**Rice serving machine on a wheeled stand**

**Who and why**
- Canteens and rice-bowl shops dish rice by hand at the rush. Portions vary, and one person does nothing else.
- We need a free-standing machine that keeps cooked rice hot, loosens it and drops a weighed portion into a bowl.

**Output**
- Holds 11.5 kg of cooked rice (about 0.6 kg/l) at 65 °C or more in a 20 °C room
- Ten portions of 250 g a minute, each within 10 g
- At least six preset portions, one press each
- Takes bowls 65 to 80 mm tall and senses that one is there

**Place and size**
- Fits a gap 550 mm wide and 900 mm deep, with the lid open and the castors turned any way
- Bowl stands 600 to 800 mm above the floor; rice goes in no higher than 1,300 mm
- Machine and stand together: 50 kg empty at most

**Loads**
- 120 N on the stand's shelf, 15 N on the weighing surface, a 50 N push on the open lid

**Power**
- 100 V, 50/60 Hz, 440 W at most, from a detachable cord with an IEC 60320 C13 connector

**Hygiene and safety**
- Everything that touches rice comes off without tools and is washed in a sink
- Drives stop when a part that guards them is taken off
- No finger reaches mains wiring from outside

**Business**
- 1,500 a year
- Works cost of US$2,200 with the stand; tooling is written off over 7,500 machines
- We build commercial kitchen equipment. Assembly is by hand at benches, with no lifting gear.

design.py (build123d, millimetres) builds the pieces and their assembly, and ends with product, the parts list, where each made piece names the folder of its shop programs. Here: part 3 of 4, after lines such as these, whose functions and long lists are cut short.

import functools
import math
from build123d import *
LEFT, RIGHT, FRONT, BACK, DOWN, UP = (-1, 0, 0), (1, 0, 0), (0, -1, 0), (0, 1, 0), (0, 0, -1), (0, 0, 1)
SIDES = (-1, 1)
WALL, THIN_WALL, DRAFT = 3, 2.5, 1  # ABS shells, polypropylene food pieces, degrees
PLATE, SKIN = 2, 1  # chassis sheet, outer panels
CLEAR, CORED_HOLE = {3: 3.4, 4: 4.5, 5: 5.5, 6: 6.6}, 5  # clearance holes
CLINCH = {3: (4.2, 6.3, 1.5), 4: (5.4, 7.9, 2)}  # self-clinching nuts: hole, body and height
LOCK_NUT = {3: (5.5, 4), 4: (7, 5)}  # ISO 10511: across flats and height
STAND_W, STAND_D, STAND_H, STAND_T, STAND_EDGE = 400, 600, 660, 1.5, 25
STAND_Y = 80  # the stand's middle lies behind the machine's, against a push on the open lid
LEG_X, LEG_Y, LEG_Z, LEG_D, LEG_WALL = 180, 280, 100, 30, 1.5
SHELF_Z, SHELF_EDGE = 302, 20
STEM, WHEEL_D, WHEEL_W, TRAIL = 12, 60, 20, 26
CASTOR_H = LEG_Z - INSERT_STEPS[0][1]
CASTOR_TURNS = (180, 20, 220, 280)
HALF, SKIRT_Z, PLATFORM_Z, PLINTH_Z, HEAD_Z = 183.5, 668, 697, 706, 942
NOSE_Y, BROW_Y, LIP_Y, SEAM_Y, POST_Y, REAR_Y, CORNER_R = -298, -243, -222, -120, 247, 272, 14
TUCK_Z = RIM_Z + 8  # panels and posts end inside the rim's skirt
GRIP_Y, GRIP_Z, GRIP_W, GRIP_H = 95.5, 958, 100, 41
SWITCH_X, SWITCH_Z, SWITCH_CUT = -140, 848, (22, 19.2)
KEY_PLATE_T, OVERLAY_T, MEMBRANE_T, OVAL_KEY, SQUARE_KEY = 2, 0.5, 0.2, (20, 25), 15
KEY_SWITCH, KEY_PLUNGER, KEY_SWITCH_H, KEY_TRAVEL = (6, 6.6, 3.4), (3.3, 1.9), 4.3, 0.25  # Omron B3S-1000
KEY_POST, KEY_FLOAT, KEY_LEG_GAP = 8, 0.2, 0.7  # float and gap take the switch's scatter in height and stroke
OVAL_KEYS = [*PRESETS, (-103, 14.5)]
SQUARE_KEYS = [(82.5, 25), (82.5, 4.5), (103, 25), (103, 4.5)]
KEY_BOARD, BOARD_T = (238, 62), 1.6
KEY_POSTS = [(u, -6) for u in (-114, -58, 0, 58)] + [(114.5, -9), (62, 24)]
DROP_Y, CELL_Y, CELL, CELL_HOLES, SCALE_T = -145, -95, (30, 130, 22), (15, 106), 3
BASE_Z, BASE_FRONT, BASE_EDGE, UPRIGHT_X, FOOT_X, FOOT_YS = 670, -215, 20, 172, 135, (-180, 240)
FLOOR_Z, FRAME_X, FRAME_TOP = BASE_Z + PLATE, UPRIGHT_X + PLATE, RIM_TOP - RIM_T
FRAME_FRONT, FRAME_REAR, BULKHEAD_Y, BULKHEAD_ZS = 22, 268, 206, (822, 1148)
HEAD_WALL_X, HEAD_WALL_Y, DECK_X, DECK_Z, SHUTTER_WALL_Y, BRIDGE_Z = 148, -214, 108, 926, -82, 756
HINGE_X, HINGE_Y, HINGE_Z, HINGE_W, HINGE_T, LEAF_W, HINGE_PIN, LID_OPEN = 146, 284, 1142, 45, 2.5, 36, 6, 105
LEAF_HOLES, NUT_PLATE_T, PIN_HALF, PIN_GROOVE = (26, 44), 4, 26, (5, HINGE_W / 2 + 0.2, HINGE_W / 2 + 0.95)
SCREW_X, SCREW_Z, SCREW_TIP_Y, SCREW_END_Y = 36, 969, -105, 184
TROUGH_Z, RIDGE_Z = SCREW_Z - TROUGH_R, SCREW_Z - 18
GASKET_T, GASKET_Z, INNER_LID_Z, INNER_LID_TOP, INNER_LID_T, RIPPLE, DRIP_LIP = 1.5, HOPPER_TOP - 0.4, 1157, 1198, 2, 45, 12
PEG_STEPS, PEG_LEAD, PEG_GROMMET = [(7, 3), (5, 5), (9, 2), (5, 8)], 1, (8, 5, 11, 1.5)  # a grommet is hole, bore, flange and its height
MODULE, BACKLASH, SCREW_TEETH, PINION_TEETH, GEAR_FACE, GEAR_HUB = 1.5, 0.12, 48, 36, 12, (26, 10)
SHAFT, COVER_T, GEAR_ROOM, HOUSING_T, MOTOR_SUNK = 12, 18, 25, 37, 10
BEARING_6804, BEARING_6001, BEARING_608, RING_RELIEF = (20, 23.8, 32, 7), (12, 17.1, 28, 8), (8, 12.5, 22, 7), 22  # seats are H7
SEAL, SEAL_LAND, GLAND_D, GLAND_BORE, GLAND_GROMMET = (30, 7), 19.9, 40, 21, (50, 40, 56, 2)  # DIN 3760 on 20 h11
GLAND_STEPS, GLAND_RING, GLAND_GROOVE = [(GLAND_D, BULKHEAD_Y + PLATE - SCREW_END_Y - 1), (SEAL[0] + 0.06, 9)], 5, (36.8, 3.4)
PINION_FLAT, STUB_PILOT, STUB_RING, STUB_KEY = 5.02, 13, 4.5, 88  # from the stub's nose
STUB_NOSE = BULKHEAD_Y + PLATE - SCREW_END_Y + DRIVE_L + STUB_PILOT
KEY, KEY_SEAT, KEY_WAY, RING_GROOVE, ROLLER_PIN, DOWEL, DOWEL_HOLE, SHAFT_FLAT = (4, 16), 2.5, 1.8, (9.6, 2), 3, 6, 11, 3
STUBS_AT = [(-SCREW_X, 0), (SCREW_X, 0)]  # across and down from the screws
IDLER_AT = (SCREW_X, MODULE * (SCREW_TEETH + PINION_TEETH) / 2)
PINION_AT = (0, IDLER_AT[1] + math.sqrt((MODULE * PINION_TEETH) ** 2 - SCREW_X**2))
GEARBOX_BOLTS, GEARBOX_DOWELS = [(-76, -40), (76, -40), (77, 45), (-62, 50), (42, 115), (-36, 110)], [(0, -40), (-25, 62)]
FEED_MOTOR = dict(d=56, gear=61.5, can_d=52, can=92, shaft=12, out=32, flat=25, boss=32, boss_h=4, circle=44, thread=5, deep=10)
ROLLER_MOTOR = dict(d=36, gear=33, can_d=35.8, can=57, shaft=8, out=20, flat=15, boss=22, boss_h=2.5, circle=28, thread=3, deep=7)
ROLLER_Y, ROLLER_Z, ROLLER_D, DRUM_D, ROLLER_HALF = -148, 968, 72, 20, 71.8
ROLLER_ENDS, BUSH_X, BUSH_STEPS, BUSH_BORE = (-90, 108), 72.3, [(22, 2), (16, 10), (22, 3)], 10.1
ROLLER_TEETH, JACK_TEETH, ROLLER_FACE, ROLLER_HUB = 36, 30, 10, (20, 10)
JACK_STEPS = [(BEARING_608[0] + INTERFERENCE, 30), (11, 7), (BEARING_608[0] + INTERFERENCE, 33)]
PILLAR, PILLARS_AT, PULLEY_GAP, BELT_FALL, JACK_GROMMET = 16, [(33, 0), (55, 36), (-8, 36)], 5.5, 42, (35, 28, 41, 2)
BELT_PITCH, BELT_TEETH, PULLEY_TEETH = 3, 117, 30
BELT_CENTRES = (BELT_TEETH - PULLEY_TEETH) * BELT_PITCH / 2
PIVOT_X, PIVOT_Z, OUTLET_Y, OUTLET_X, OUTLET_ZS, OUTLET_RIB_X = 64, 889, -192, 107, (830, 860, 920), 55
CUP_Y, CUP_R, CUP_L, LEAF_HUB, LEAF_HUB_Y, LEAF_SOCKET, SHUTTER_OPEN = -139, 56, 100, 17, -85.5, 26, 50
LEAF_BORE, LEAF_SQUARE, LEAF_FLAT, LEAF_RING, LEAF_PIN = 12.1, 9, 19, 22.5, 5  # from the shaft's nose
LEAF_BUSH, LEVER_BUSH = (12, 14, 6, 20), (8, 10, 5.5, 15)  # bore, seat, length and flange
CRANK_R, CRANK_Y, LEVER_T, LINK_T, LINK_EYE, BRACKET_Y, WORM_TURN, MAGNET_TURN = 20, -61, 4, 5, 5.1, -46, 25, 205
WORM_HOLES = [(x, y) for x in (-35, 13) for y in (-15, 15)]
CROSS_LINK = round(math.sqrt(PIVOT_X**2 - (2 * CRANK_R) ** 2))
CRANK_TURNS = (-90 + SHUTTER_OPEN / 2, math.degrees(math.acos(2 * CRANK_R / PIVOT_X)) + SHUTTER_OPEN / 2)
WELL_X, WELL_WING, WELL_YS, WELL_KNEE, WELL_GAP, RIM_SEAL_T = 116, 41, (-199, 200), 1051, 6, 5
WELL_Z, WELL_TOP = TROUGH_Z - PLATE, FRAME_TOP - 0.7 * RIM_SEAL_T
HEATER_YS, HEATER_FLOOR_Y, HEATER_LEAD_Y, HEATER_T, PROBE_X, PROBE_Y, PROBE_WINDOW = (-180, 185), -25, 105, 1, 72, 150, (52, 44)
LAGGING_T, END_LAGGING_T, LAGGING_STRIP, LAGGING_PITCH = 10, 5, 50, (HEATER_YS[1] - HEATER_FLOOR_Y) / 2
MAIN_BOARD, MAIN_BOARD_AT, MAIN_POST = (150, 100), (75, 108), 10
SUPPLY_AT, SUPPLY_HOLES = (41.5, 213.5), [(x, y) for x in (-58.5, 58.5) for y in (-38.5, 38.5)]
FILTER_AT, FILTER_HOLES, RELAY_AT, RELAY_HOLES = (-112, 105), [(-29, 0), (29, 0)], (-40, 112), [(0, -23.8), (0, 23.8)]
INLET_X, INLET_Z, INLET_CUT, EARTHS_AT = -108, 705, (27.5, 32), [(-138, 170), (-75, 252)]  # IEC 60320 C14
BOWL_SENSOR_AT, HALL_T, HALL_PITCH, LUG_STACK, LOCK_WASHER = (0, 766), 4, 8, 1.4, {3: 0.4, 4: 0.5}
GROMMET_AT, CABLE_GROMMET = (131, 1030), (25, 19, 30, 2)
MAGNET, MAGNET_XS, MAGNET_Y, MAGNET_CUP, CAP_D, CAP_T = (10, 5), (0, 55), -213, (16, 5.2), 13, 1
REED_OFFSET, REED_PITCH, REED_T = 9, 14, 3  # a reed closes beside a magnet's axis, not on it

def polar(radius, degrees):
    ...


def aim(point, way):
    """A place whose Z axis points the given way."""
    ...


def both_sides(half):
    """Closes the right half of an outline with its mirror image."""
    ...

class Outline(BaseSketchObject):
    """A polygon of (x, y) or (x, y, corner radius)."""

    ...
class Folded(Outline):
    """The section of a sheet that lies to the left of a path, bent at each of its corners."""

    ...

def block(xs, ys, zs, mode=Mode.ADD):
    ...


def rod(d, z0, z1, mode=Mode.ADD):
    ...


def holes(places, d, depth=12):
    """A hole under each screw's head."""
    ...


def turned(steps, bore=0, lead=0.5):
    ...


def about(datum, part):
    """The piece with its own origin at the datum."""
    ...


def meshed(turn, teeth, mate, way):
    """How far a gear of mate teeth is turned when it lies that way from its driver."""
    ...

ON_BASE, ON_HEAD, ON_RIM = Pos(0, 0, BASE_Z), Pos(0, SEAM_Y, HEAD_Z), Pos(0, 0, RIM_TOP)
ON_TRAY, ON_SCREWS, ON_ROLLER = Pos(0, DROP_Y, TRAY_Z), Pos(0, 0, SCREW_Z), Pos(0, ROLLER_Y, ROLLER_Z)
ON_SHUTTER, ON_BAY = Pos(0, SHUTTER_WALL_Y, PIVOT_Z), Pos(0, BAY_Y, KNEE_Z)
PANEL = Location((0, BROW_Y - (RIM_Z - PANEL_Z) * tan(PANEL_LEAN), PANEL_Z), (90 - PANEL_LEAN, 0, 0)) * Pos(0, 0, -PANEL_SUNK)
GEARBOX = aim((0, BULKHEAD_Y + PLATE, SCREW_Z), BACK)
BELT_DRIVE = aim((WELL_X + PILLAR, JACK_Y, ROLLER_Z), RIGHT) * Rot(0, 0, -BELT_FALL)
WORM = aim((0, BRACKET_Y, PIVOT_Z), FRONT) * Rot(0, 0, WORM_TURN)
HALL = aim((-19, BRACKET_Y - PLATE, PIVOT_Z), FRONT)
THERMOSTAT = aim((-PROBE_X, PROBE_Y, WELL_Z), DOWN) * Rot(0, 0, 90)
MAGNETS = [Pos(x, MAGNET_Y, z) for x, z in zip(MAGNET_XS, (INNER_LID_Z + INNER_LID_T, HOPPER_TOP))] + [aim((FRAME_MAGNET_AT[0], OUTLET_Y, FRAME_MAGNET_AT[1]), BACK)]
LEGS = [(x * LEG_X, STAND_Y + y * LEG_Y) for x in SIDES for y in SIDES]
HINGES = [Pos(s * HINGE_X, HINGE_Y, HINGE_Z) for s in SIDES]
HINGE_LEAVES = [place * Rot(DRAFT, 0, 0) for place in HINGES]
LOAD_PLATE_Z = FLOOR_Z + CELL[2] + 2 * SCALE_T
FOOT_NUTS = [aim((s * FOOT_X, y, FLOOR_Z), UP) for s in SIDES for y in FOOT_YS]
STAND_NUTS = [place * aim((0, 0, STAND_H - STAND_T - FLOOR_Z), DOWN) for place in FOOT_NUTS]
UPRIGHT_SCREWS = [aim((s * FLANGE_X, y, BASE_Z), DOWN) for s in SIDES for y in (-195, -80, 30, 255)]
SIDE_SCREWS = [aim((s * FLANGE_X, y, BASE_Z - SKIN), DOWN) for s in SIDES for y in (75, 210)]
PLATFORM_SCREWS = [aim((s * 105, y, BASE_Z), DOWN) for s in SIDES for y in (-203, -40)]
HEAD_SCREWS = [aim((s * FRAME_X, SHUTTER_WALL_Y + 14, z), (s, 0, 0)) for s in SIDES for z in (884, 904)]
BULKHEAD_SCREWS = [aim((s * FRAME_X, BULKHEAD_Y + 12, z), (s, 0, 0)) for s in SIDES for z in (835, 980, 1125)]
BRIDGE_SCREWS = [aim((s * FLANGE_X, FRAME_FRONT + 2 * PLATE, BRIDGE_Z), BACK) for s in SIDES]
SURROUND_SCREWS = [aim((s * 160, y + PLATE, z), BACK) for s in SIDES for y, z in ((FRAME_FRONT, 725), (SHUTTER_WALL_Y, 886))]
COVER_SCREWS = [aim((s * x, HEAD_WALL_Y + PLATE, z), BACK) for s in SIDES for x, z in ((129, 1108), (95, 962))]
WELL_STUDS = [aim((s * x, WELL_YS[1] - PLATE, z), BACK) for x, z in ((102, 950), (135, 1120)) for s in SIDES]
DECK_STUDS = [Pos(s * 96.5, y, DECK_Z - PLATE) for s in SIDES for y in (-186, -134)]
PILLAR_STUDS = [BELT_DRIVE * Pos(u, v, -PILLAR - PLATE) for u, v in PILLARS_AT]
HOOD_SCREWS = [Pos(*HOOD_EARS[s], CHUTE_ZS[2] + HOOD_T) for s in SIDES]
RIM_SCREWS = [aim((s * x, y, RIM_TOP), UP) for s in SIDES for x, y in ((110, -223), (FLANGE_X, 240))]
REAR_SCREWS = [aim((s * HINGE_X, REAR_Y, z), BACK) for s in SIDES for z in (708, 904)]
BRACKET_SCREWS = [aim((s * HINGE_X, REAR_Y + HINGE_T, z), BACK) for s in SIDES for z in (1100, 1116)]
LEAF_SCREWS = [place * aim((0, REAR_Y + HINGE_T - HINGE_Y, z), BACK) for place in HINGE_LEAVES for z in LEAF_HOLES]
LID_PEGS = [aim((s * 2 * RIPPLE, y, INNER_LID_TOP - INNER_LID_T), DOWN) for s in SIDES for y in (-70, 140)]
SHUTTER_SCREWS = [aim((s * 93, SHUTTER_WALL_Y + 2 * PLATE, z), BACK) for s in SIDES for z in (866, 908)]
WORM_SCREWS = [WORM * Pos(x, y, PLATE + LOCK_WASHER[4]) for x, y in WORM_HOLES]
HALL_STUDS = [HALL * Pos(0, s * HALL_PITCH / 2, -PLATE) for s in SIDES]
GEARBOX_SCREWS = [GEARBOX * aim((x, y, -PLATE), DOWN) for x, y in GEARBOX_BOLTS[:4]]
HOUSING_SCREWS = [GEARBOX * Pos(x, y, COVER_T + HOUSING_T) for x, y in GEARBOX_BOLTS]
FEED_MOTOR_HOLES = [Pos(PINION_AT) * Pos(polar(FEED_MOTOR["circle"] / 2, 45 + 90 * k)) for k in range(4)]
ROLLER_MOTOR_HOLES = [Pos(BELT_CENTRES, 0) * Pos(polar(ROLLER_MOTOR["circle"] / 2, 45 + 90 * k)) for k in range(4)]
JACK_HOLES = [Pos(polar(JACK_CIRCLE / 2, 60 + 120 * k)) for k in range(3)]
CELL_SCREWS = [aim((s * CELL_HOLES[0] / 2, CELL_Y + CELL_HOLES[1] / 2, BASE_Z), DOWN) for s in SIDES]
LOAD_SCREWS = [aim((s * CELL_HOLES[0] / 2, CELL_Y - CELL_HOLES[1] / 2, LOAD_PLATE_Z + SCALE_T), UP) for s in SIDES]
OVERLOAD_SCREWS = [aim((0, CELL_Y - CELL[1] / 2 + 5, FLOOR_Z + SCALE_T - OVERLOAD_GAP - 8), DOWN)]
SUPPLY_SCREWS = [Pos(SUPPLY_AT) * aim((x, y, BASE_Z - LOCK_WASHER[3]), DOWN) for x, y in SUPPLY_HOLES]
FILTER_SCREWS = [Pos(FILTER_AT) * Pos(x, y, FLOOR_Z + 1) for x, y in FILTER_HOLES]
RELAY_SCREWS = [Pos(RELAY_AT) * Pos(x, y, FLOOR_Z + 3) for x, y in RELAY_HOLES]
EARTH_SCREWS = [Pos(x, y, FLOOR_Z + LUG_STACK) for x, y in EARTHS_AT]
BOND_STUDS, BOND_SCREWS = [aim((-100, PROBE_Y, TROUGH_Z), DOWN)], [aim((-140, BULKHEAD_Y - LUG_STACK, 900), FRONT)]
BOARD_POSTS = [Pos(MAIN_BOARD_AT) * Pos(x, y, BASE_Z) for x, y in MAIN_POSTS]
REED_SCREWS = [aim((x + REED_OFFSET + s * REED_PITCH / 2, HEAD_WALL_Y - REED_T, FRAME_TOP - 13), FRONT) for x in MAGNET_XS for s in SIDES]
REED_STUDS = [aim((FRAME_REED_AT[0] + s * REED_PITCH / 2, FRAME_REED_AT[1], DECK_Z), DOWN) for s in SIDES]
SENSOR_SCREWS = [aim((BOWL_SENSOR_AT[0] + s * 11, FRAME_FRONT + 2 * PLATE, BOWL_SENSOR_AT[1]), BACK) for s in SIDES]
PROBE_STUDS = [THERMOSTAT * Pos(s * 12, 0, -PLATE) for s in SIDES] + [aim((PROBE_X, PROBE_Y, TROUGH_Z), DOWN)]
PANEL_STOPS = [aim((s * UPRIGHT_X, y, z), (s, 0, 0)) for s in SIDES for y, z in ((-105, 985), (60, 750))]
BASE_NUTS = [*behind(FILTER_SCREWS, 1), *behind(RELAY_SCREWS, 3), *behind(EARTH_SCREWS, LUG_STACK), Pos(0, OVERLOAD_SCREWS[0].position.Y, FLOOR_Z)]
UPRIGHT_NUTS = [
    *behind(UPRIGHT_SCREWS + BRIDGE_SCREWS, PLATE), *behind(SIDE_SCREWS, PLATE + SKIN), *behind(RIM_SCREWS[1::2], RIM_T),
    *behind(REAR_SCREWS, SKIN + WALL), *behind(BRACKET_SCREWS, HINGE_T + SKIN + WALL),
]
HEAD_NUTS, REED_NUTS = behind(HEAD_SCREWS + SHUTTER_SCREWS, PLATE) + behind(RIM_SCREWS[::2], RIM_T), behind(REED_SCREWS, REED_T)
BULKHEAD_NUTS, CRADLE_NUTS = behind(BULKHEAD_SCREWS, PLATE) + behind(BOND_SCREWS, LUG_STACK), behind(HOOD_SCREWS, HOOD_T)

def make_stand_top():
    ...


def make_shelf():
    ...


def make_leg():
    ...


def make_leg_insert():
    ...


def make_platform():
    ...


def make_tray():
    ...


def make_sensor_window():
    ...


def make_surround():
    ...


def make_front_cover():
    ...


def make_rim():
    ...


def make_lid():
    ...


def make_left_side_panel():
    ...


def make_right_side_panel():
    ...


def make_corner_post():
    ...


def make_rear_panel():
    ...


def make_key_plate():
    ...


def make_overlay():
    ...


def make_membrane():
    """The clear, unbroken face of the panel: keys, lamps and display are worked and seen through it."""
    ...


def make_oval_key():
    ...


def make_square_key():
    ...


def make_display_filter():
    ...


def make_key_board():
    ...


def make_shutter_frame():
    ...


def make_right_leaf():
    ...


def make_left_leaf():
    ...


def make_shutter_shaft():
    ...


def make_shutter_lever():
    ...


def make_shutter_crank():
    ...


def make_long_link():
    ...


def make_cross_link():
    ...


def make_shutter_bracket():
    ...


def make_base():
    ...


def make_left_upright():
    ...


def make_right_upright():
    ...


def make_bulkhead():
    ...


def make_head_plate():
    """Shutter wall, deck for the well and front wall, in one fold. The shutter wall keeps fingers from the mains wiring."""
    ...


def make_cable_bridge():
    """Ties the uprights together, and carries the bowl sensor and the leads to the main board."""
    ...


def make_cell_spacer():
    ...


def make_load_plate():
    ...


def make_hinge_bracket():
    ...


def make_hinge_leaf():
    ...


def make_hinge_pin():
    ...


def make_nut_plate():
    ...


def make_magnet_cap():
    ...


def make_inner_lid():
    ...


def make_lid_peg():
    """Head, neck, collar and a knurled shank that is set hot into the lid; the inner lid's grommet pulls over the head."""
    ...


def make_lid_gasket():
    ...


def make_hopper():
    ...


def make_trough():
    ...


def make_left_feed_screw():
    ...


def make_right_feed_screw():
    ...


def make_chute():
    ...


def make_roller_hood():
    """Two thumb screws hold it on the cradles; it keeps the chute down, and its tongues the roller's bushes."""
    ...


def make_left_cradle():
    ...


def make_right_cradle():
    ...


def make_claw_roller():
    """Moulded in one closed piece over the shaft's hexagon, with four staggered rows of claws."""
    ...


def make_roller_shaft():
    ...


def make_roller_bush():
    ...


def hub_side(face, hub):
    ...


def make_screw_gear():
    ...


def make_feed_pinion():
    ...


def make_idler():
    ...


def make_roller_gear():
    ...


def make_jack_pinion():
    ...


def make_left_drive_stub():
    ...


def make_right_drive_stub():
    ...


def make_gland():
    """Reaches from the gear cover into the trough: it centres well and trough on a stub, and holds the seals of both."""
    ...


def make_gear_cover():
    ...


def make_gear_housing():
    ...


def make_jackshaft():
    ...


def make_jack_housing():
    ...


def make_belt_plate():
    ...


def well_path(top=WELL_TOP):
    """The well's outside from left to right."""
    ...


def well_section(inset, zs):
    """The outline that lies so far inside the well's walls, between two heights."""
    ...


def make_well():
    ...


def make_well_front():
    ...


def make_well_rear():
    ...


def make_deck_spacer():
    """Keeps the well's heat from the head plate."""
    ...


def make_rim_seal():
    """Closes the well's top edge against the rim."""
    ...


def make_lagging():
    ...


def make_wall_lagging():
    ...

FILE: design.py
def make_end_lagging():
    with BuildPart() as pad:
        with BuildSketch(Plane.XZ):
            Outline(*well_section(7, (SCREW_Z + 30, WELL_TOP - 3)))
            with Locations(*[(place.position.X, place.position.Z) for place in WELL_STUDS[2:]]):
                Circle(6, mode=Mode.SUBTRACT)
        extrude(amount=END_LAGGING_T)
    return about(ON_SCREWS, pad.part)


# ---------------------------------------------------------------- standard parts

HEADS = {
    "ISO7045": {3: (5.6, 2.4), 4: (8, 3.1)}, "ISO7380": {4: (7.6, 2.2), 5: (9.5, 2.75), 6: (10.5, 3.3)},
    "ISO4762": {5: (8.5, 5)}, "ISO4017": {3: (5.5, 2)}, "TAPPING": {4.2: (8, 3.5)}, "ISO4026": {4: (0, 0), 5: (0, 0)},
}


@functools.cache
def make_screw(standard="ISO7045 M4x8"):
    kind, size = standard.split()
    d, length = map(float, size.lstrip("M").split("x"))
    across, high = HEADS[kind][d]
    with BuildPart() as screw:
        rod(d, -length, 0)
        chamfer(screw.edges().sort_by(Axis.Z)[0], 0.12 * d)
        if kind == "ISO4017":
            with BuildSketch():
                RegularPolygon(across / 2, 6, major_radius=False)
            extrude(amount=high)
            return screw.part
        if high:
            rod(across, 0, high)
            fillet(screw.edges().sort_by(Axis.Z)[-1], high * {"ISO4762": 0.1, "ISO7380": 0.85}.get(kind, 0.55))
        with BuildSketch(Plane.XY.offset(high)):
            if kind in ("ISO7045", "TAPPING"):
                Rectangle(d, d / 4)
                Rectangle(d / 4, d)
            else:
                RegularPolygon(d * (0.33 if high else 0.25), 6, major_radius=False)
        extrude(amount=-0.4 * d, mode=Mode.SUBTRACT)
    return screw.part


@functools.cache
def ring(bore, outside, length):
    """Washers, spacers, bearing rings and, without a bore, pins and magnets."""
    with BuildPart() as part:
        rod(outside, 0, length)
        if bore:
            Hole(bore / 2)
    return part.part


@functools.cache
def hexagon(thread, across, length):
    with BuildPart() as nut:
        with BuildSketch():
            RegularPolygon(across / 2, 6, major_radius=False)
        extrude(amount=length)
        Hole(thread / 2)
    return nut.part


@functools.cache
def e_clip(groove, outside, thickness):
    with BuildPart() as clip:
        with BuildSketch():
            Circle(outside / 2)
            Circle(groove / 2, mode=Mode.SUBTRACT)
            Outline((0, -0.42 * groove), (outside, -0.42 * groove), (outside, 0.42 * groove), (0, 0.42 * groove), mode=Mode.SUBTRACT)
        extrude(amount=thickness)
    return clip.part


@functools.cache
def clinch_nut(thread):
    shank, body, height = CLINCH[thread]
    with BuildPart() as nut:
        rod(body, 0, height)
        rod(shank, -0.9, 0)
        Hole(thread / 2)
    return nut.part


def o_ring(bore, cord):
    with BuildPart() as seal:
        Torus((bore + cord) / 2, cord / 2)
    return seal.part


def make_parallel_key():
    with BuildPart() as key:
        with BuildSketch():
            SlotOverall(KEY[1], KEY[0], rotation=90)
        extrude(amount=KEY[0])
    return key.part


def make_shaft_seal():
    r, outer, width = SEAL_LAND / 2, SEAL[0] / 2, SEAL[1]
    with BuildPart() as seal:
        with BuildSketch(Plane.XZ):
            Outline((r + 1.5, 0), (outer, 0), (outer, width), (outer - 1.4, width), (outer - 1.4, 2), (r + 2.2, 2), (r + 2.2, 6.5), (r + 1.5, 6.5), (r, 5), (r + 1.4, 2))
        revolve(axis=Axis.Z)
    return seal.part


def flanged_bush(bore, seat, length, rim):
    with BuildPart() as bush:
        rod(rim, 0, 1)
        rod(seat, 1 - length, 0)
        chamfer(bush.edges().sort_by(Axis.Z)[0], 0.4)
        Hole(bore / 2 + 0.02)
    return bush.part


def make_thumb_screw():  # drawn without its knurl
    with BuildPart() as screw:
        rod(4, -8, 0)
        rod(8, 0, 6)
        rod(16, 6, 9.5)
        chamfer(screw.edges().filter_by(GeomType.CIRCLE).group_by(SortBy.RADIUS)[-1] + screw.edges().sort_by(Axis.Z)[:1], 0.4)
    return screw.part


def make_shoulder_screw():
    with BuildPart() as screw:
        rod(4, -LEVER_T, 0)
        rod(5, 0, 6)
        rod(9, 6, 10)
        with BuildSketch(Plane.XY.offset(10)):
            RegularPolygon(1.25, 6, major_radius=False)
        extrude(amount=-2, mode=Mode.SUBTRACT)
    return screw.part


def grommet(hole, bore, rim, height):
    """Its groove begins at z = 0."""
    with BuildPart() as sleeve:
        turned([(rim, height), (hole, PLATE), (rim, height)], bore)
    return about(Pos(0, 0, height), sleeve.part)


def make_tie_mount():
    with BuildPart() as mount:
        block((-9.5, 9.5), (-9.5, 9.5), (0, 1.5))
        block((-3, 3), (-4.5, 4.5), (1.5, 5))
        block((-3, 3), (-2.2, 2.2), (1.5, 3.5), Mode.SUBTRACT)
    return mount.part


def make_foot():
    with BuildPart() as foot:
        rod(25, STAND_H - BASE_Z, 0)
        rod(23, -2, 0, Mode.SUBTRACT)
        rod(23, STAND_H - BASE_Z, STAND_H - BASE_Z + 2, Mode.SUBTRACT)
    return foot.part


def make_foot_stud():
    with BuildPart() as stud:
        rod(23, -2, 0)
        rod(6, 0, 18)
    return stud.part


# ---------------------------------------------------------------- bought units


def make_castor_head():
    with BuildPart() as head:
        rod(STEM, 0, 18)
        with BuildSketch():
            RegularPolygon(12, 6, major_radius=False)
        extrude(amount=-14)
        rod(36, -22, -14)
        fillet(head.edges().filter_by(GeomType.CIRCLE).group_by(SortBy.RADIUS)[-1].sort_by(Axis.Z)[-1], 3.5)
        rod(10, -25, -22)
        rod(15, -27, -24.9)
    return head.part


def make_castor_fork():
    top, axle, inside = -22.2, WHEEL_D / 2 - CASTOR_H, WHEEL_W / 2 + 2
    with BuildPart() as fork:
        rod(38, top - 2.5, top)
        with BuildSketch(Plane.XZ.offset(inside), Plane.XZ.offset(-inside - 2)):
            Outline((-13, top), (27, top, 6), (TRAIL + 10, axle - 9, 8), (TRAIL - 9, axle - 9, 8), (-13, top - 14, 10))
        extrude(amount=2)
        block((0, 22), (-inside, inside), (top - 2.5, top))
        with BuildSketch(Plane.XZ.offset(-inside - 2)):  # the brake pedal rocks on the axle; drawn fixed
            with Locations((TRAIL, axle)):
                Outline(*both_sides([(7, -7, 5), (30, 6), (30, 11), (6, 6, 10)]))
        extrude(amount=-2.5)
        for s in SIDES:
            block((TRAIL + s * 20, TRAIL + s * 32), (inside + 2, inside + 14), (axle + 9, axle + 11))
        with Locations(aim((TRAIL, 0, axle), BACK)):
            rod(6, -inside, inside)
            rod(11, inside, inside + 8)
            rod(11, -inside - 5, -inside)
        rod(10.2, top - 3, top, Mode.SUBTRACT)
    return fork.part


def make_castor_wheel():
    with BuildPart() as wheel:
        Cylinder(WHEEL_D / 2, WHEEL_W)
        fillet(wheel.edges().filter_by(GeomType.CIRCLE), 5)
        for s in SIDES:
            rod(WHEEL_D - 18, s * 6, s * WHEEL_W, Mode.SUBTRACT)
        Cylinder(8, WHEEL_W + 3.6)
        Hole(3.1)
    return wheel.part


def make_grip():
    with BuildPart() as grip:
        with BuildSketch():
            RectangleRounded(GRIP_W, GRIP_H, 2)
        extrude(amount=1.5)
        with BuildSketch():
            RectangleRounded(GRIP_W - 6.3, GRIP_H - 6.3, 1.5)
        extrude(amount=-20)
        with BuildSketch(Plane.XY.offset(1.5)):
            RectangleRounded(GRIP_W - 11, GRIP_H - 11, 3)
        extrude(amount=-19.5, taper=3, mode=Mode.SUBTRACT)
        barbs(GRIP_W - 6, SKIN)
    return grip.part


def barbs(cut_out, panel):
    """The catches by which a unit snaps behind a panel."""
    with BuildSketch(Plane.XZ) as wedges:
        for s in SIDES:
            Outline((s * (cut_out / 2 - 0.5), -panel - 0.05), (s * (cut_out / 2 + 0.6), -panel - 0.05), (s * (cut_out / 2 - 0.5), -panel - 6))
    extrude(wedges.sketch, 4, both=True)


def gearmotor(d, gear, can_d, can, shaft, boss, boss_h, circle, thread, deep, **_):
    with BuildPart() as motor:
        rod(d, -gear, 0)
        rod(can_d, -gear - can, -gear)
        fillet(motor.edges().sort_by(Axis.Z)[0], 1.5)
        rod(boss, 0, boss_h)
        rod(can_d / 3, -gear - can - 2, -gear)
        with Locations((0, 0, -gear - can - 3)), GridLocations(0.66 * can_d, 0, 2, 1):
            Box(0.5, 4.8, 6)
        with PolarLocations(circle / 2, 4, 45):
            rod(thread, -deep, 0, Mode.SUBTRACT)
        rod(shaft + 0.1, -deep, boss_h, Mode.SUBTRACT)
    return motor.part


def motor_shaft(shaft, out, flat, deep, **_):
    with BuildPart() as spindle:
        rod(shaft, -deep, out)
        chamfer(spindle.edges().sort_by(Axis.Z)[-1], 0.4)
        block((shaft / 2 - 1, shaft), (-shaft, shaft), (out - flat, out), Mode.SUBTRACT)
    return spindle.part


def make_worm_motor():
    with BuildPart() as motor:
        block((-40, 18), (-20, 20), (-33, 0))
        fillet(motor.edges().filter_by(Axis.Z), 3)
        rod(13, 0, 1)
        with Locations(aim((-40, 0, -16.5), LEFT)):
            rod(31.5, 0, 52)
            rod(12.6, 52, 54.4)
        with Locations((-96, 0, -16.5)), GridLocations(0, 20.8, 1, 2):
            Box(8, 0.5, 2.8)
        Hole(4.05)
        with Locations(*WORM_HOLES):
            rod(4, -6, 0, Mode.SUBTRACT)
    return motor.part


def make_pulley():
    tips = PULLEY_TEETH * BELT_PITCH / math.pi - 0.76
    with BuildPart() as pulley:
        with BuildSketch(Plane.XY.offset(8.7)):
            Circle(tips / 2)
            with PolarLocations(tips / 2 - 0.3, PULLEY_TEETH):
                Circle(1, mode=Mode.SUBTRACT)
        extrude(amount=10.3)
        rod(20, 0, 7.5)
        rod(32, 7.5, 8.7)
        rod(32, 19, 20.2)
        Hole(4)
        holes([aim((10, 0, 3.75), RIGHT)], 4, 8)
    return pulley.part


def make_belt():  # drawn without its teeth
    pitch = PULLEY_TEETH * BELT_PITCH / math.pi
    with BuildPart() as belt:
        with BuildSketch():
            SlotCenterToCenter(BELT_CENTRES, pitch + 1.6)
            SlotCenterToCenter(BELT_CENTRES, pitch - 0.76, mode=Mode.SUBTRACT)
        extrude(amount=4.5, both=True)
    return belt.part


def make_load_cell():
    with BuildPart() as cell:
        with Locations((0, 0, CELL[2] / 2)):
            Box(*CELL)
        with BuildSketch(Plane.YZ):  # the flexure
            with Locations((0, CELL[2] / 2)):
                Rectangle(36, 6)
                with GridLocations(36, 0, 2, 1):
                    Circle(8.5)
        extrude(amount=CELL[0], both=True, mode=Mode.SUBTRACT)
        with GridLocations(*CELL_HOLES, 2, 2):
            Hole(3)
    return cell.part


def make_supply():
    with BuildPart() as supply:
        block((-79.5, 79.5), (-48.5, 48.5), (0, 30))
        block((-79.5, -62.5), (-47, 48.5), (6, 30), Mode.SUBTRACT)
        block((-78, -64), (-34, 34), (6, 18))
        with Locations((-72, 0, 18)), GridLocations(0, 9.5, 1, 7):  # screw terminals between barriers
            Box(13, 8.3, 8, mode=Mode.SUBTRACT)
        with Locations((8.5, 0, 30)), GridLocations(10, 42, 12, 2):
            Box(4, 34, 2, mode=Mode.SUBTRACT)
        with Locations(*SUPPLY_HOLES):
            rod(3, 0, 3, Mode.SUBTRACT)
    return supply.part


def make_filter():
    with BuildPart() as can:
        block((-22.5, 22.5), (-25, 25), (0, 29))
        fillet(can.edges().filter_by(Axis.Z), 3)
        block((-34, 34), (-8, 8), (0, 1))
        with Locations((0, 0, 18)), GridLocations(16, 58, 2, 2):
            Box(0.8, 8, 6.3)
        with Locations(*FILTER_HOLES):
            Hole(CLEAR[4] / 2)
    return can.part


def make_heater_relay():
    with BuildPart() as relay:
        block((-22.5, 22.5), (-30, 30), (0, 23))
        fillet(relay.edges().filter_by(Axis.Z), 2)
        for s in SIDES:
            block((-5, 5), (s * 18.8, s * 30), (3, 23), Mode.SUBTRACT)
        with Locations((0, 0, 23)), GridLocations(25.4, 50, 2, 2):  # terminal wells
            Box(11, 13, 16, mode=Mode.SUBTRACT)
        with Locations(*RELAY_HOLES):
            Hole(CLEAR[4] / 2)
    return relay.part


def make_inlet():
    with BuildPart() as inlet:
        with BuildSketch():
            RectangleRounded(31, 36, 2)
        extrude(amount=3)
        with BuildSketch():
            RectangleRounded(INLET_CUT[0] - 0.4, INLET_CUT[1] - 0.4, 2)
        extrude(amount=-24)
        with BuildSketch(Plane.XY.offset(3)):
            Outline(*both_sides([(12.3, -3.3), (12.3, 8.3), (7.3, 13.3)]))
        extrude(amount=-16.5, mode=Mode.SUBTRACT)
        block((-12, 12), (-14, -6), (2, 3), Mode.SUBTRACT)  # fuse drawer
        with Locations((-7, 3), (7, 3), (0, 7)):
            block((-1, 1), (-2, 2), (-14, 1.5))
        with Locations((-7, -6), (7, -6), (0, 9)):
            block((-0.4, 0.4), (-3.15, 3.15), (-32, -24))
        barbs(INLET_CUT[0], PLATE)
    return inlet.part


def make_switch_housing():
    with BuildPart() as housing:
        block((-12, 12), (-10.5, 10.5), (0, 2))
        with Locations((0, 0, -7.5)):
            Box(SWITCH_CUT[0] - 0.3, SWITCH_CUT[1] - 0.3, 15)
        block((-9.5, 9.5), (-8, 8), (-4, 2), Mode.SUBTRACT)
        with Locations((0, 0, -18.5)), GridLocations(11, 8, 2, 2):
            Box(4.8, 0.8, 7)
        barbs(SWITCH_CUT[0], WALL)
    return housing.part


def make_switch_rocker():
    with BuildPart() as rocker:
        with BuildSketch(Plane.YZ):
            Outline((-7.8, -4), (7.8, -4), (7.8, 2.3), (0, 2.6), (-7.8, 5))
        extrude(amount=9.4, both=True)
    return rocker.part


def make_key_switch():
    with BuildPart() as housing:
        Box(*KEY_SWITCH, align=(Align.CENTER, Align.CENTER, Align.MIN))
        rod(KEY_PLUNGER[0] + 0.1, KEY_SWITCH_H - KEY_PLUNGER[1] - KEY_TRAVEL, KEY_SWITCH_H, Mode.SUBTRACT)
    return housing.part


def make_key_plunger():
    with BuildPart() as plunger:
        rod(KEY_PLUNGER[0], KEY_SWITCH_H - KEY_PLUNGER[1], KEY_SWITCH_H)
    return plunger.part


def make_heater():
    with BuildPart() as mat:
        with BuildSketch(Plane.XZ.offset(-HEATER_YS[1])):
            Folded(well_path(WELL_TOP - 2)[::-1], HEATER_T, 2 * PLATE)
        extrude(amount=HEATER_YS[1] - HEATER_YS[0])
        block((-HALF, HALF), (HEATER_YS[0], HEATER_FLOOR_Y), (DECK_Z, WELL_KNEE + 3), Mode.SUBTRACT)  # room for the deck and the roller's drive
        with Locations(*[(s * (PROBE_X + 12), PROBE_Y, WELL_Z) for s in SIDES]):  # bare metal for thermostat, earth stud and thermistor
            Box(*PROBE_WINDOW, 4 * HEATER_T, mode=Mode.SUBTRACT)
        with Locations((-PROBE_X, HEATER_LEAD_Y, WELL_Z - 3)):  # patch over the leads and the thermal fuse
            Box(16, 20, 4)
    return about(ON_SCREWS, mat.part)


def make_thermostat():
    with BuildPart() as switch:
        with BuildSketch():
            Circle(10)
            SlotOverall(32, 8)
        extrude(amount=1)
        rod(15, 1, 11)
        with Locations((0, 0, 15.5)), GridLocations(12, 0, 2, 1):
            Box(0.8, 6.3, 9)
        with GridLocations(24, 0, 2, 1):
            Hole(CLEAR[3] / 2)
    return switch.part


def make_thermistor():
    with BuildPart() as probe:
        rod(7, 0, 1)
        block((3, 8), (-2, 2), (0, 1))
        block((6, 16), (-2, 2), (0, 4))
        Hole(CLEAR[3] / 2)
    return probe.part


def make_reed_switch():
    with BuildPart() as reed:
        block((-11.5, 11.5), (-9, 5), (0, REED_T))
        block((-11.5, 11.5), (-9, -3.5), (REED_T, 6))
        with GridLocations(REED_PITCH, 0, 2, 1):
            Hole(CLEAR[3] / 2)
    return reed.part


def make_shutter_sensor():
    with BuildPart() as sensor:
        block((-5, 5), (-14, 14), (0, HALL_T))
        with GridLocations(0, HALL_PITCH, 1, 2):
            Hole(CLEAR[3] / 2)
    return sensor.part


def make_bowl_sensor():
    with BuildPart() as sensor:
        block((-15.5, 15.5), (-6, 6), (0, 20))
        with GridLocations(12, 0, 2, 1):
            rod(8, 20, 21)
        with GridLocations(22, 0, 2, 1):
            rod(3, 0, 7, Mode.SUBTRACT)
    return sensor.part

if __name__ == "__main__":
    # Gear train: each wheel is turned to mesh with the one before it
    to_idler = math.degrees(math.atan2(IDLER_AT[1] - PINION_AT[1], IDLER_AT[0] - PINION_AT[0]))
    idler_turn = meshed(0, PINION_TEETH, PINION_TEETH, to_idler)
    right_turn = meshed(idler_turn, PINION_TEETH, SCREW_TEETH, -90) % (360 / SCREW_TEETH)
    left_turn = meshed(right_turn, SCREW_TEETH, SCREW_TEETH, 180)
    stubs = [GEARBOX * Pos(at) * Rot(0, 0, turn) for at, turn in zip(STUBS_AT, (left_turn, right_turn))]
    noses = [place * Pos(0, 0, -STUB_NOSE) for place in stubs]
    idler = GEARBOX * Pos(IDLER_AT) * Rot(0, 0, idler_turn)
    gear_end = aim((0, 0, COVER_T + GEAR_ROOM - 1), DOWN)
    feed_pinion = GEARBOX * Pos(PINION_AT) * gear_end
    feed_motor = GEARBOX * Pos(*PINION_AT, MOTOR_SUNK)
    stub_bearings = [place * Pos(0, 0, COVER_T - BEARING_6804[3]) for place in stubs]
    feed_bearings = [place * Pos(0, 0, COVER_T + GEAR_ROOM) for place in (*stubs, idler)] + [idler * Pos(0, 0, COVER_T - BEARING_6001[3])]
    glands = [GEARBOX * Pos(*at, -GLAND_STEPS[0][1]) for at in STUBS_AT]
    screw_end = aim((0, 0, SCREW_END_Y - BULKHEAD_Y - PLATE), DOWN)

    # Roller drive
    roller = aim((0, ROLLER_Y, ROLLER_Z), RIGHT)
    jack = BELT_DRIVE * Rot(0, 0, BELT_FALL + meshed(0, ROLLER_TEETH, JACK_TEETH, 0) - 120)
    jack_start = -JACK_STEPS[0][1] - 2 * BEARING_608[3]
    jack_pinion = jack * Pos(0, 0, jack_start)
    jack_bearings = [jack * Pos(0, 0, -k * BEARING_608[3]) for k in (3, 1)]
    roller_motor = BELT_DRIVE * Pos(BELT_CENTRES, 0, 0) * Rot(0, 0, 90)
    pulleys = [place * Pos(0, 0, PULLEY_GAP) for place in (roller_motor, jack)]
    roller_gear = roller * Pos(0, 0, ROLLER_ENDS[1] - ROLLER_FACE - ROLLER_HUB[1])

    # Shutter linkage, seen from the front: a parallelogram to the left leaf, a crossed link to the right one
    linkage = aim((0, CRANK_Y, PIVOT_Z), FRONT)
    crank = aim((0, CRANK_Y, PIVOT_Z), BACK)
    low_pin, high_pin = (Vector(polar(CRANK_R, turn)) for turn in CRANK_TURNS)
    span = high_pin - Vector(PIVOT_X, 0)
    lever_turn = math.degrees(math.atan2(span.Y, span.X) + math.acos((span.length**2 + CRANK_R**2 - CROSS_LINK**2) / (2 * span.length * CRANK_R)))
    link_pins = [low_pin, high_pin, low_pin - Vector(PIVOT_X, 0), Vector(PIVOT_X, 0) + Vector(polar(CRANK_R, lever_turn))]
    cross = link_pins[3] - high_pin
    pivots = [aim((s * PIVOT_X, LEAF_HUB_Y - LEAF_SOCKET, PIVOT_Z), BACK) for s in SIDES]
    bush_seats = [aim((s * PIVOT_X, y, PIVOT_Z), way) for y, way in ((SHUTTER_WALL_Y + PLATE, BACK), (BRACKET_Y - PLATE, FRONT)) for s in SIDES]

    castors = [Pos(x, y, CASTOR_H) * Rot(0, 0, turn) for (x, y), turn in zip(LEGS, CASTOR_TURNS)]
    axles = [place * aim((TRAIL, 0, WHEEL_D / 2 - CASTOR_H), BACK) for place in castors]
    keys = PANEL * Pos(0, 0, KEY_PLATE_T)
    key_board, caps = keys * Pos(0, 0, -KEY_POST - BOARD_T), keys * Pos(0, 0, -KEY_FLOAT)
    key_switches = [keys * Pos(u, v, -KEY_POST) for u, v in OVAL_KEYS + SQUARE_KEYS]
    inlet = aim((INLET_X, REAR_Y - SKIN, INLET_Z), BACK) * Rot(0, 0, 180)
    supply, mains_filter, relay = (Pos(*spot, FLOOR_Z) for spot in (SUPPLY_AT, FILTER_AT, RELAY_AT))
    load_cell, thermistor = Pos(0, CELL_Y, FLOOR_Z + SCALE_T), PROBE_STUDS[2] * Pos(0, 0, PLATE)
    bowl_sensor = aim((BOWL_SENSOR_AT[0], FRAME_FRONT + PLATE, BOWL_SENSOR_AT[1]), FRONT)
    reeds = [place * Pos(REED_PITCH / 2, 0, z) * Rot(0, 0, 180) for place, z in ((REED_SCREWS[0], -REED_T), (REED_SCREWS[2], -REED_T), (REED_STUDS[0], PLATE))]
    lugs = {"Earth screw-1": EARTH_SCREWS[0], "Earth screw-2": EARTH_SCREWS[1], "Bond stud-1": BOND_STUDS[0] * Pos(0, 0, PLATE + LUG_STACK), "Bond screw-1": BOND_SCREWS[0]}

    # Lagging on the heater: strips on the well's wings and upper walls, squares on its floor and lower walls
    heater_y, wing = sum(HEATER_YS) / 2, WELL_WING / 2 + 2
    strips = [aim((s * (WELL_X + wing), heater_y, WELL_KNEE + wing), (s, 0, -1)) for s in SIDES]
    strips += [aim((s * (WELL_X + WELL_WING), heater_y, WELL_TOP - 2 - LAGGING_STRIP / 2), (s, 0, 0)) for s in SIDES]
    pad_ys = [HEATER_FLOOR_Y + k * LAGGING_PITCH for k in (0.5, 1.5)]
    pads = [aim((k * LAGGING_PITCH / 2, pad_ys[not k], WELL_Z), DOWN) for k in (-1, 0, 1)]
    pads += [aim((s * WELL_X, y, (WELL_Z + WELL_KNEE) / 2), (s, 0, 0)) for s in SIDES for y in pad_ys]

    # Tie mounts for the harnesses; the cable runs along each one's Y axis
    def mount(owner, point, out, along):
        return Plane(origin=point, x_dir=Vector(along).cross(Vector(out)), z_dir=out).location, owner

    def on_left(y, z, along):
        return mount("Left upright-1", (-UPRIGHT_X, y, z), RIGHT, along)

    def on_right(y, z, along):
        return mount("Right upright-1", (UPRIGHT_X, y, z), LEFT, along)

    def on_bridge(x, along=DOWN):
        return mount("Cable bridge-1", (x, FRAME_FRONT + 2 * PLATE, BRIDGE_Z), BACK, along)

    mounts = {
        "inlet": on_left(165, 730, BACK), "fork": on_left(60, 790, UP), "switch": on_left(5, 870, (0, 1, -0.6)), "heater low": on_left(165, 795, UP),
        "panel head": mount("Head plate-1", (85, HEAD_WALL_Y, GROMMET_AT[1]), FRONT, RIGHT), "panel front": on_right(-140, 1028, BACK), "panel high": on_right(0, 1020, (0, 1, -1)),
        "panel middle": on_right(35, 905, (0, 0.3, -1)), "panel low": on_right(100, 800, DOWN), "probe high": on_right(150, 880, DOWN), "probe low": on_right(140, 795, DOWN),
        "gate": on_bridge(-60, RIGHT), "feed": on_bridge(35), "roll": on_bridge(60), "hall": on_bridge(85),
        "bracket": mount("Shutter bracket-1", (50, BRACKET_Y, 865), BACK, RIGHT), "cell": mount("Base-1", (80, 8, FLOOR_Z), UP, RIGHT),
        "reeds": mount("Head plate-1", (100, HEAD_WALL_Y, 1085), FRONT, (0.4, 0, -1)), "bowl": mount("Cable bridge-1", (70, FRAME_FRONT + PLATE, BRIDGE_Z), FRONT, RIGHT),
    }

    def seated(**sheets):
        return [(seat, f"{name.replace('_', ' ').capitalize()}-1") for name, seats in sheets.items() for seat in seats]

    left_nuts, right_nuts = ([seat for seat in UPRIGHT_NUTS if s * seat.position.X > 0] for s in SIDES)
    clinch_nuts = {
        "Clinch nut": seated(base=BASE_NUTS, left_upright=left_nuts, right_upright=right_nuts, head_plate=HEAD_NUTS, bulkhead=BULKHEAD_NUTS)
        + seated(left_cradle=CRADLE_NUTS[:1], right_cradle=CRADLE_NUTS[1:]),
        "Small clinch nut": seated(head_plate=REED_NUTS),
        "Panel stop": seated(left_upright=PANEL_STOPS[:2], right_upright=PANEL_STOPS[2:]),
    }

    # Flush studs leave the well's inside smooth and tight: thread, length, sheet, places, and the stack under the lock nut
    studs = {
        "Sensor": (3, 10, "Shutter bracket-1", HALL_STUDS, HALL_T),
        "Reed": (3, 10, "Head plate-1", REED_STUDS, REED_T),
        "Deck": (4, 16, "Head plate-1", DECK_STUDS, TROUGH_Z + PLATE - DECK_Z),
        "Well": (4, 16, "Well rear-1", WELL_STUDS, WELL_GAP + PLATE),
        "Probe": (3, 8, "Well-1", PROBE_STUDS, 1),
        "Bond": (4, 10, "Well-1", BOND_STUDS, LUG_STACK),
        "Pillar": (4, 8, "Well-1", PILLAR_STUDS, None),
    }

    # Set screws, link screws, the stand's nuts and the screws in gearbox and motors go in with medium threadlocker
    screws = {
        "Upright screw": ("ISO7045 M4x8", UPRIGHT_SCREWS),
        "Side panel screw": ("ISO7045 M4x8", SIDE_SCREWS),
        "Head plate screw": ("ISO7045 M4x8", HEAD_SCREWS),
        "Bulkhead screw": ("ISO7045 M4x8", BULKHEAD_SCREWS),
        "Bridge screw": ("ISO7045 M4x8", BRIDGE_SCREWS),
        "Rim screw": ("ISO7380 M4x6", RIM_SCREWS),
        "Rear panel screw": ("ISO7045 M4x8", REAR_SCREWS),
        "Hinge bracket screw": ("ISO7045 M4x12", BRACKET_SCREWS),
        "Hinge leaf screw": ("ISO7045 M4x10", LEAF_SCREWS),
        "Platform screw": ("TAPPING 4.2x13", PLATFORM_SCREWS),
        "Surround screw": ("TAPPING 4.2x13", SURROUND_SCREWS),
        "Front cover screw": ("TAPPING 4.2x13", COVER_SCREWS),
        "Shutter bracket screw": ("ISO7045 M4x6", SHUTTER_SCREWS),
        "Shutter motor screw": ("ISO7380 M4x8", WORM_SCREWS),
        "Crank set screw": ("ISO4026 M4x6", [crank * Rot(0, 0, -WORM_TURN) * aim((9, 0, 8), RIGHT)]),
        "Gearbox screw": ("ISO7380 M5x10", GEARBOX_SCREWS),
        "Housing screw": ("ISO4762 M5x45", HOUSING_SCREWS),
        "Feed motor screw": ("ISO4762 M5x16", [GEARBOX * place * Pos(0, 0, COVER_T) for place in FEED_MOTOR_HOLES]),
        "Feed pinion set screw": ("ISO4026 M5x8", [feed_pinion * hub_side(GEAR_FACE, GEAR_HUB)]),
        "Roller motor screw": ("ISO4017 M3x8", [BELT_DRIVE * place * Pos(0, 0, PLATE) for place in ROLLER_MOTOR_HOLES]),
        "Jack housing screw": ("ISO7045 M3x8", [BELT_DRIVE * place * Pos(0, 0, PLATE) for place in JACK_HOLES]),
        "Jack pinion set screw": ("ISO4026 M4x6", [jack_pinion * hub_side(ROLLER_FACE, ROLLER_HUB) * Pos(0, 0, -1)]),
        "Pulley set screw": ("ISO4026 M4x6", [place * aim((9, 0, 3.75), RIGHT) for place in pulleys]),
        "Pillar screw": ("ISO7045 M4x8", [BELT_DRIVE * Pos(u, v, PLATE) for u, v in PILLARS_AT]),
        "Cell screw": ("ISO7380 M6x16", CELL_SCREWS),
        "Load plate screw": ("ISO7380 M6x16", LOAD_SCREWS),
        "Overload screw": ("ISO4026 M4x8", OVERLOAD_SCREWS),
        "Supply screw": ("ISO7045 M3x5", SUPPLY_SCREWS),
        "Filter screw": ("ISO7045 M4x6", FILTER_SCREWS),
        "Relay screw": ("ISO7045 M4x8", RELAY_SCREWS),
        "Earth screw": ("ISO7045 M4x6", EARTH_SCREWS),
        "Bond screw": ("ISO7045 M4x6", BOND_SCREWS),
        "Main board screw": ("ISO7045 M3x6", [place * Pos(0, 0, MAIN_POST + BOARD_T) for place in BOARD_POSTS]),
        "Key board screw": ("ISO7045 M3x6", [key_board * aim((u, v, 0), DOWN) for u, v in KEY_POSTS]),
        "Reed switch screw": ("ISO7045 M3x8", REED_SCREWS),
        "Bowl sensor screw": ("ISO7045 M3x8", SENSOR_SCREWS),
    }

    def at(places, piece):
        return [place * piece for place in places]

    def driven(name):
        return at(screws[name][1], make_screw(screws[name][0]))

    def flush(name):
        size, length, _, places, _ = studs[name]
        return at(places, ring(0, size, length))

    def locked(name):
        size, _, _, places, stack = studs[name]
        return at([place * Pos(0, 0, PLATE + stack) for place in places], hexagon(size, *LOCK_NUT[size]))

    assembly = Compound(children=[
        Pos(0, STAND_Y, STAND_H) * make_stand_top(),  # Stand top-1
        Pos(0, STAND_Y, SHELF_Z) * make_shelf(),  # Shelf-1
        *at([Pos(x, y, LEG_Z) for x, y in LEGS], make_leg()),  # Leg
        *at([Pos(x, y, CASTOR_H) for x, y in LEGS], make_leg_insert()),  # Leg insert
        *at(castors, make_castor_head()),  # Castor head
        *at(castors, make_castor_fork()),  # Castor fork
        *at(axles, make_castor_wheel()),  # Castor wheel
        ON_BASE * make_base(),  # Base-1
        *at([place * Pos(0, 0, -PLATE) for place in FOOT_NUTS], make_foot()),  # Foot
        *at([place * Pos(0, 0, -PLATE) for place in FOOT_NUTS], make_foot_stud()),  # Foot stud
        *at(FOOT_NUTS, hexagon(6, 10, 5.2)),  # Foot nut
        *at([place * Pos(0, 0, -STAND_T) for place in STAND_NUTS], make_foot_stud()),  # Foot lower stud
        *at(STAND_NUTS, hexagon(6, 10, 5.2)),  # Stand nut
        ON_BASE * make_left_upright(),  # Left upright-1
        ON_BASE * make_right_upright(),  # Right upright-1
        ON_SCREWS * make_bulkhead(),  # Bulkhead-1
        ON_HEAD * make_head_plate(),  # Head plate-1
        ON_BAY * make_cable_bridge(),  # Cable bridge-1
        ON_BASE * make_platform(),  # Platform-1
        ON_BAY * make_surround(),  # Surround-1
        ON_BAY * make_sensor_window(),  # Sensor window-1
        ON_HEAD * make_front_cover(),  # Front cover-1
        ON_BASE * make_left_side_panel(),  # Left side panel-1
        ON_BASE * make_right_side_panel(),  # Right side panel-1
        *at([aim((s * HALF, GRIP_Y, GRIP_Z), (s, 0, 0)) for s in SIDES], make_grip()),  # Grip
        *at([Location((s * HINGE_X, REAR_Y, (SKIRT_Z + TUCK_Z) / 2), (0, 90 - 90 * s, 0)) for s in SIDES], make_corner_post()),  # Corner post
        ON_BASE * make_rear_panel(),  # Rear panel-1
        ON_RIM * make_rim(),  # Rim-1
        Pos(0, 0, FRAME_TOP) * make_rim_seal(),  # Rim seal-1
        ON_RIM * make_lid(),  # Lid-1
        ON_RIM * make_inner_lid(),  # Inner lid-1
        Pos(0, 0, GASKET_Z) * make_lid_gasket(),  # Lid gasket-1
        *at(HINGES, make_hinge_bracket()),  # Hinge bracket
        *at(HINGE_LEAVES, make_hinge_leaf()),  # Hinge leaf
        *at([place * aim((0, REAR_Y - HINGE_Y - WALL, sum(LEAF_HOLES) / 2), FRONT) for place in HINGE_LEAVES], make_nut_plate()),  # Nut plate
        *at([place * Rot(0, 90, 0) for place in HINGES], make_hinge_pin()),  # Hinge pin
        *at([place * aim((s * (PIN_GROOVE[1] + 0.02), 0, 0), (s, 0, 0)) * Rot(0, 0, 180) for place in HINGES for s in SIDES], e_clip(5, 11, 0.7)),  # Hinge clip
        *at([place * aim((s * (LEAF_W / 2 + 0.2), 0, 0), (s, 0, 0)) for place in HINGES for s in SIDES], ring(6.4, 12, 1.6)),  # Hinge washer
        *at([place * aim((0, 0, PEG_GROMMET[3] + PEG_STEPS[0][1]), DOWN) for place in LID_PEGS], make_lid_peg()),  # Lid peg
        *at([place * Pos(0, 0, -INNER_LID_T) for place in LID_PEGS], grommet(*PEG_GROMMET)),  # Lid grommet
        *at(MAGNETS, ring(0, *MAGNET)),  # Interlock magnet
        *at([place * Pos(0, 0, MAGNET_CUP[1]) for place in MAGNETS], make_magnet_cap()),  # Magnet cap
        PANEL * make_key_plate(),  # Key plate-1
        keys * make_overlay(),  # Overlay-1
        keys * Pos(0, 0, OVERLAY_T) * make_membrane(),  # Membrane-1
        PANEL * make_display_filter(),  # Display filter-1
        *at([caps * Pos(place) for place in OVAL_KEYS], make_oval_key()),  # Oval key
        *at([caps * Pos(place) for place in SQUARE_KEYS[:3]], make_square_key()),  # Square key
        caps * Pos(SQUARE_KEYS[3]) * make_square_key(),  # Set key-1
        *at([keys * aim((u, v, 0), DOWN) for u, v in KEY_POSTS], ring(3, 4.2, KEY_POST)),  # Key board standoff
        key_board * make_key_board(),  # Key board-1
        *at(key_switches, make_key_switch()),  # Key switch
        *at(key_switches, make_key_plunger()),  # Key switch plunger
        ON_TRAY * make_tray(),  # Tray-1
        Pos(0, DROP_Y, LOAD_PLATE_Z) * make_load_plate(),  # Load plate-1
        load_cell * make_load_cell(),  # Load cell-1
        *at([Pos(0, CELL_Y - s * CELL_HOLES[1] / 2, z) for s, z in zip(SIDES, (FLOOR_Z, LOAD_PLATE_Z - SCALE_T))], make_cell_spacer()),  # Cell spacer
        OVERLOAD_SCREWS[0] * Pos(0, 0, OVERLOAD_SCREWS[0].position.Z - BASE_Z) * hexagon(4, 7, 3.2),  # Overload nut-1
        ON_RIM * make_hopper(),  # Hopper-1
        ON_SCREWS * make_trough(),  # Trough-1
        stubs[0] * screw_end * make_left_feed_screw(),  # Left feed screw-1
        stubs[1] * screw_end * make_right_feed_screw(),  # Right feed screw-1
        GEARBOX * make_gear_cover(),  # Gear cover-1
        GEARBOX * Pos(0, 0, COVER_T) * make_gear_housing(),  # Gear housing-1
        *at([GEARBOX * Pos(x, y, COVER_T - 10) for x, y in GEARBOX_DOWELS], ring(0, DOWEL, 20)),  # Housing dowel
        noses[0] * make_left_drive_stub(),  # Left drive stub-1
        noses[1] * make_right_drive_stub(),  # Right drive stub-1
        *at([place * Pos(0, 0, STUB_RING) for place in noses], o_ring(9.5, 1.5)),  # Stub O-ring
        *at([place * aim((SHAFT / 2 - KEY_SEAT, 0, STUB_KEY), RIGHT) for place in noses], make_parallel_key()),  # Parallel key
        *at(glands, make_gland()),  # Gland
        *at([place * aim((0, 0, SEAL[1]), DOWN) for place in glands], make_shaft_seal()),  # Shaft seal
        *at([place * Pos(0, 0, GLAND_RING) for place in glands], o_ring(36.5, 2.5)),  # Gland O-ring
        *at([aim((s * SCREW_X, WELL_YS[1], SCREW_Z), FRONT) for s in SIDES], grommet(*GLAND_GROMMET)),  # Gland grommet
        *at([place * gear_end for place in stubs], make_screw_gear()),  # Screw gear
        *at([place * Pos(0, 0, COVER_T + GEAR_ROOM - 1) for place in stubs], ring(12.1, 17, 1)),  # Shim
        *at(stub_bearings, ring(BEARING_6804[0], BEARING_6804[1], BEARING_6804[3])),  # Stub bearing inner
        *at(stub_bearings, ring(BEARING_6804[1] + 0.1, *BEARING_6804[2:])),  # Stub bearing outer
        *at(feed_bearings, ring(BEARING_6001[0], BEARING_6001[1], BEARING_6001[3])),  # Feed bearing inner
        *at(feed_bearings, ring(BEARING_6001[1] + 0.1, *BEARING_6001[2:])),  # Feed bearing outer
        idler * Pos(0, 0, COVER_T - BEARING_6001[3]) * make_idler(),  # Idler-1
        feed_pinion * make_feed_pinion(),  # Feed pinion-1
        feed_motor * gearmotor(**FEED_MOTOR),  # Feed motor-1
        feed_motor * motor_shaft(**FEED_MOTOR),  # Feed motor shaft-1
        ON_ROLLER * make_chute(),  # Chute-1
        ON_ROLLER * make_roller_hood(),  # Roller hood-1
        *at(HOOD_SCREWS, make_thumb_screw()),  # Thumb screw
        ON_ROLLER * make_left_cradle(),  # Left cradle-1
        ON_ROLLER * make_right_cradle(),  # Right cradle-1
        roller * make_roller_shaft(),  # Roller shaft-1
        roller * make_claw_roller(),  # Claw roller-1
        *at([roller * aim((0, 0, s * BUSH_X), (0, 0, s)) for s in SIDES], make_roller_bush()),  # Roller bush
        roller_gear * make_roller_gear(),  # Roller gear-1
        roller_gear * hub_side(ROLLER_FACE, ROLLER_HUB) * Pos(0, 0, -20) * ring(0, ROLLER_PIN, 20),  # Roller pin-1
        BELT_DRIVE * make_belt_plate(),  # Belt plate-1
        *at([place * Pos(0, 0, PLATE) for place in PILLAR_STUDS], hexagon(4, 7, PILLAR)),  # Pillar
        BELT_DRIVE * Rot(180, 0, 0) * make_jack_housing(),  # Jack housing-1
        BELT_DRIVE * Pos(0, 0, -PILLAR - PLATE) * grommet(*JACK_GROMMET),  # Jack grommet-1
        *at(jack_bearings, ring(BEARING_608[0], BEARING_608[1], BEARING_608[3])),  # Jack bearing inner
        *at(jack_bearings, ring(BEARING_608[1] + 0.1, *BEARING_608[2:])),  # Jack bearing outer
        jack_pinion * make_jackshaft(),  # Jackshaft-1
        jack_pinion * make_jack_pinion(),  # Jack pinion-1
        *at(pulleys, make_pulley()),  # Pulley
        BELT_DRIVE * Pos(BELT_CENTRES / 2, 0, PULLEY_GAP + 13.85) * make_belt(),  # Belt-1
        roller_motor * gearmotor(**ROLLER_MOTOR),  # Roller motor-1
        roller_motor * motor_shaft(**ROLLER_MOTOR),  # Roller motor shaft-1
        ON_SHUTTER * make_shutter_frame(),  # Shutter frame-1
        Pos(-PIVOT_X, CUP_Y, PIVOT_Z) * make_left_leaf(),  # Left leaf-1
        Pos(PIVOT_X, CUP_Y, PIVOT_Z) * make_right_leaf(),  # Right leaf-1
        *at(pivots, make_shutter_shaft()),  # Shutter shaft
        *at([place * Pos(0, 0, LEAF_RING) for place in pivots], o_ring(9.5, 1.5)),  # Leaf O-ring
        *at([linkage * Pos(s * PIVOT_X, 0, -LEVER_T) * Rot(0, 0, turn) for s, turn in zip(SIDES, (CRANK_TURNS[0], lever_turn))], make_shutter_lever()),  # Shutter lever
        *at(bush_seats[:2], flanged_bush(*LEAF_BUSH)),  # Leaf bush
        *at(bush_seats[2:], flanged_bush(*LEVER_BUSH)),  # Shutter bush
        ON_SHUTTER * make_shutter_bracket(),  # Shutter bracket-1
        crank * make_shutter_crank(),  # Shutter crank-1
        linkage * Pos(*polar(CRANK_R, MAGNET_TURN), -LEVER_T) * ring(0, 6, 3),  # Crank magnet-1
        linkage * Pos(link_pins[2]) * Pos(0, 0, 0.5) * make_long_link(),  # Long link-1
        linkage * Pos(high_pin) * Pos(0, 0, 0.5) * Rot(0, 0, math.degrees(math.atan2(cross.Y, cross.X))) * make_cross_link(),  # Cross link-1
        *at([linkage * Pos(pin) for pin in link_pins], make_shoulder_screw()),  # Link screw
        WORM * make_worm_motor(),  # Shutter motor-1
        WORM * motor_shaft(8, 15, 12, 33),  # Shutter motor shaft-1
        *at([place * Pos(0, 0, -LOCK_WASHER[4]) for place in WORM_SCREWS], ring(4.3, 8, LOCK_WASHER[4])),  # Motor lock washer
        HALL * make_shutter_sensor(),  # Shutter sensor-1
        *flush("Sensor"),  # Sensor stud
        *locked("Sensor"),  # Sensor nut
        ON_SCREWS * make_well(),  # Well-1
        ON_SCREWS * make_well_front(),  # Well front-1
        ON_SCREWS * make_well_rear(),  # Well rear-1
        ON_ROLLER * make_deck_spacer(),  # Deck spacer-1
        *at([place * Pos(0, 0, PLATE) for place in WELL_STUDS], ring(4.3, 10, WELL_GAP)),  # Well spacer
        *flush("Well"),  # Well stud
        *locked("Well"),  # Well nut
        *flush("Deck"),  # Deck stud
        *locked("Deck"),  # Deck nut
        *flush("Probe"),  # Probe stud
        *locked("Probe"),  # Probe nut
        *flush("Bond"),  # Bond stud
        *locked("Bond"),  # Bond nut
        *flush("Reed"),  # Reed stud
        *locked("Reed"),  # Reed nut
        *flush("Pillar"),  # Pillar stud
        ON_SCREWS * make_heater(),  # Heater-1
        *at([place * Pos(0, 0, HEATER_T) for place in strips], make_lagging()),  # Lagging
        *at([place * Pos(0, 0, HEATER_T) for place in pads], make_wall_lagging()),  # Wall lagging
        *at([ON_SCREWS * Pos(0, y, 0) for y in (WELL_YS[0], WELL_YS[1] + END_LAGGING_T)], make_end_lagging()),  # End lagging
        THERMOSTAT * make_thermostat(),  # Thermostat-1
        thermistor * make_thermistor(),  # Thermistor-1
        *at(BOARD_POSTS, ring(3, 4.2, MAIN_POST)),  # Main board standoff
